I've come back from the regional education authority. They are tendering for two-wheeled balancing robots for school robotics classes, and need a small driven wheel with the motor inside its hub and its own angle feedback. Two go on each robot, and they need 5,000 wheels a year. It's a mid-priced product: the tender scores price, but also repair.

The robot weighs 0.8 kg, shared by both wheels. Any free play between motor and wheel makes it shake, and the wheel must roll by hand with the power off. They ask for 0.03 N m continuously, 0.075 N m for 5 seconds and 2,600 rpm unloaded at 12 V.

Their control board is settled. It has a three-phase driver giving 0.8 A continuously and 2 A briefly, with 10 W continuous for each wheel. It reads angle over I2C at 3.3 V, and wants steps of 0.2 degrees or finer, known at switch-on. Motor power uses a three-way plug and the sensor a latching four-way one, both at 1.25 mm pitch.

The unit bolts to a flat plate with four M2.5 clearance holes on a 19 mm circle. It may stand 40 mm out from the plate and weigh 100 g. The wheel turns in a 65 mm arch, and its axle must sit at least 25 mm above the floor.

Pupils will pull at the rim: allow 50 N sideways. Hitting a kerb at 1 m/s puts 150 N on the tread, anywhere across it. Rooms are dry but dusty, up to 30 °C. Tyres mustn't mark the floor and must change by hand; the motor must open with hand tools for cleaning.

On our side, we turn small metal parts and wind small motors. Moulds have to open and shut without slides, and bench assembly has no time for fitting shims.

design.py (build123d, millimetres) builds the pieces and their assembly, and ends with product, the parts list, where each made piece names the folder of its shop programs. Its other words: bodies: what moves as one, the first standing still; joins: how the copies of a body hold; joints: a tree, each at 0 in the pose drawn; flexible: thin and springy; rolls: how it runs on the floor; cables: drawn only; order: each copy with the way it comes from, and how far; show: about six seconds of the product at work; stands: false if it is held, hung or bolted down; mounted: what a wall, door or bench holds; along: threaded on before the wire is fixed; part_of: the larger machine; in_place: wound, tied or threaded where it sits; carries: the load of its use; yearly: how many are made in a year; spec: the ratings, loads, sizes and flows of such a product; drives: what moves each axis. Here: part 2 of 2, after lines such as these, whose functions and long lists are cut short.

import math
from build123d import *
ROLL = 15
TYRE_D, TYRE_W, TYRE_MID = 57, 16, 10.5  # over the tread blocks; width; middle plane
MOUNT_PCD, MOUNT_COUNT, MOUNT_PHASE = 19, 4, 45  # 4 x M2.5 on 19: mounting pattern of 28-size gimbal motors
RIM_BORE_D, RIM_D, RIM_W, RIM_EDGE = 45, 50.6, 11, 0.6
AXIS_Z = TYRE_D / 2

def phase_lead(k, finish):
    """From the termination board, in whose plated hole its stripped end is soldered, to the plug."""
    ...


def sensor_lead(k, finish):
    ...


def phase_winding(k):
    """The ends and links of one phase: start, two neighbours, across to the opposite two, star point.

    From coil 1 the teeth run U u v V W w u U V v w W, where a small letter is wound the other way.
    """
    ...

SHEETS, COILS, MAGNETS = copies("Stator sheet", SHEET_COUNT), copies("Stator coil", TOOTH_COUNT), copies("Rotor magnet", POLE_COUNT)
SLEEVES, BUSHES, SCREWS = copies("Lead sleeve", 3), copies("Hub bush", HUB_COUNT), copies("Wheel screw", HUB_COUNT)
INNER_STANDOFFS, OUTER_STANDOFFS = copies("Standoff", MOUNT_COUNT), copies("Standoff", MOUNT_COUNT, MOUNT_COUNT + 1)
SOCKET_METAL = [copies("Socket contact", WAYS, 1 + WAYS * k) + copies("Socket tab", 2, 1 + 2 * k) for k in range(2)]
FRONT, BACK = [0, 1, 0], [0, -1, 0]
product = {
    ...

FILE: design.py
    # The winding gives 0.035 N m at 0.8 A, 0.08 N m at 2 A, and 2600 rpm unloaded at 12 V.
    # With 2.9 ohm between leads it loses 1.4 W at rated torque and runs 35 K warm (1.8 W and 48 K at 0.8 A).
    # At 2 A the copper warms by 10 K a second, so peak torque is for 5 s.
    # Rated torque pushes 1.05 N at the tread: 2.6 m/s2, or a slope of 15 degrees, for 0.4 kg on this wheel.
    "drives": [{"joint": "spin", "by": [COILS[0], MAGNETS[0]], "rated": 0.03, "peak": 0.075, "speed": 15600, "brake": False}],
    # Motor rail: 12 V (7.4 to 16 V), 0.8 A rated and 2 A peak, from the host's three-phase driver, through the phase plug
    #   and the white, red and black 26 AWG leads to the termination board, the three phases and their star point.
    # Sensor rail: 3.3 V, 7 mA, from the host's controller, through the red and black 28 AWG wires to the left socket.
    # Angle sensor: I2C address 0x36, on the green (SDA) and yellow (SCL) wires; the right socket gives OUT and PGO.
    # There is no brake, fan, fuse or stop button: the host's driver holds the current to 2 A, and to 0.8 A rms over any 30 s,
    #   and is disabled to stop the wheel, or when the robot has fallen.
    "cables": [
        *[phase_lead(k, finish) for k, finish in enumerate(("white plastic", "red plastic", "black plastic"))],
        *[sensor_lead(k, finish) for k, finish in enumerate(("#0f8088 plastic", "#c0a030 plastic", "black plastic", "red plastic"))],
        *[run for k in range(3) for run in phase_winding(k)],
    ],
    "order": [
        {"put": ["Base-1"]},
        {"put": ["Insulating washer-1"], "from": FRONT, "travel": 15},
        {"group": "wound stator", "steps": [
            {"put": SHEETS[:1]},
            *[{"put": [sheet_copy], "from": FRONT, "travel": 8} for sheet_copy in SHEETS[1:]],
            {"put": ["Core insulation-1"], "in_place": "poured"},  # sprayed as powder and baked
            *[{"put": COILS[k::2], "in_place": "wound"} for k in range(2)],  # wound phase by phase, each from one wire
            {"put": ["Termination board-1"], "from": BACK, "travel": 10},  # with its leads on; the tails pass its holes, and are soldered and tested in the open
        ]},
        {"put": ["@wound stator"], "from": FRONT, "travel": 15},  # the leads go first, through the slot, with their crimped contacts still bare
        *[{"put": [sleeve_copy], "from": BACK, "travel": 10} for sleeve_copy in SLEEVES],
        {"put": ["Lead potting-1"], "in_place": "poured"},
        {"put": ["Bearing outer ring-2", "Bearing inner ring-2"], "from": FRONT, "travel": 15},
        {"group": "rotor", "steps": [
            {"put": ["Rotor cap-1"]},
            {"put": ["Shaft-1"], "from": FRONT, "travel": 25},
            {"put": ["Rotor yoke-1"], "from": BACK, "travel": 20},
            {"put": MAGNETS, "from": BACK, "travel": 20},
        ]},
        {"put": ["@rotor"], "from": FRONT, "travel": 25},  # in a guide, as the magnets pull it in
        *[{"put": [copy], "from": BACK, "travel": 15} for copy in ("Bearing spacer-1", "Wave washer-1")],
        {"put": ["Bearing outer ring-1", "Bearing inner ring-1"], "from": BACK, "travel": 15},
        {"put": ["Magnet holder-1"], "from": BACK, "travel": 12},  # 0.3 N m, with weak thread locker; unscrewed, it lets the rotor slide out
        {"put": ["Sensor magnet-1"], "from": BACK, "travel": 12},
        {"put": INNER_STANDOFFS, "from": BACK, "travel": 15},  # 0.35 N m, with thread locker
        {"group": "sensor", "steps": [
            {"put": ["Sensor board-1"]},
            {"put": ["Angle sensor chip-1"], "from": FRONT, "travel": 8},
            *[{"put": [f"Socket-{k + 1}", *metal], "from": BACK, "travel": 8} for k, metal in enumerate(SOCKET_METAL)],
        ]},
        {"put": ["@sensor"], "from": BACK, "travel": 15},
        {"put": OUTER_STANDOFFS, "from": BACK, "travel": 15},  # 0.35 N m, with thread locker, once the chip is centred on the magnet
        {"group": "tyred wheel", "steps": [
            {"put": ["Wheel-1"]},
            {"put": BUSHES, "from": FRONT, "travel": 8},
            {"put": ["Tyre-1"], "from": FRONT, "travel": 20},
        ]},
        {"put": ["@tyred wheel"], "from": FRONT, "travel": 25},
        {"put": SCREWS, "from": FRONT, "travel": 12},
        {"put": ["Sensor plug-1"], "from": [-math.cos(math.radians(ROLL)), 0, -math.sin(math.radians(ROLL))], "travel": 20},
        {"put": ["Sensor plug-2"], "from": BACK, "travel": 15},  # it comes crimped on its lead
        {"put": ["Phase plug-1"], "from": BACK, "travel": 15},  # its housing passes neither slot nor sleeves, and is pushed on the contacts last
    ],
    "rolls": {"along": [1, 0, 0], "wheels": [["spin", "Tyre-1"]], "driven_by": "spin"},
    "show": [{"move": {"spin": spin}, "seconds": seconds} for spin, seconds in ((200, 1.5), (-200, 2.5), (30, 1.2), (-12, 0.5), (0, 0.3))],
    "carries": [{"on": ["Tyre-1"], "newtons": 4, "way": [0, 0, 1]}],  # the floor's push under half of a 0.8 kg robot
    "spec": {
        "grams": 77,
        "volts": 12,
        "watts": 10,
        "mates": [[OUTER_STANDOFFS[0], "M2.5"], ["Base-1", f"PCD {MOUNT_PCD}"]],
        "loads": [{"joint": "spin", "newton_metres": 0.075},
                  {"on": "Tyre-1", "newtons": 150, "way": [0, 0, 1], "at": [0, TYRE_MID, 0]},  # a kerb at 1 m/s
                  {"on": "Tyre-1", "newtons": 50, "way": FRONT, "at": [0, TYRE_MID - TYRE_W / 2, AXIS_Z + RIM_D / 2]}],  # a thumb on the rim
    },
}
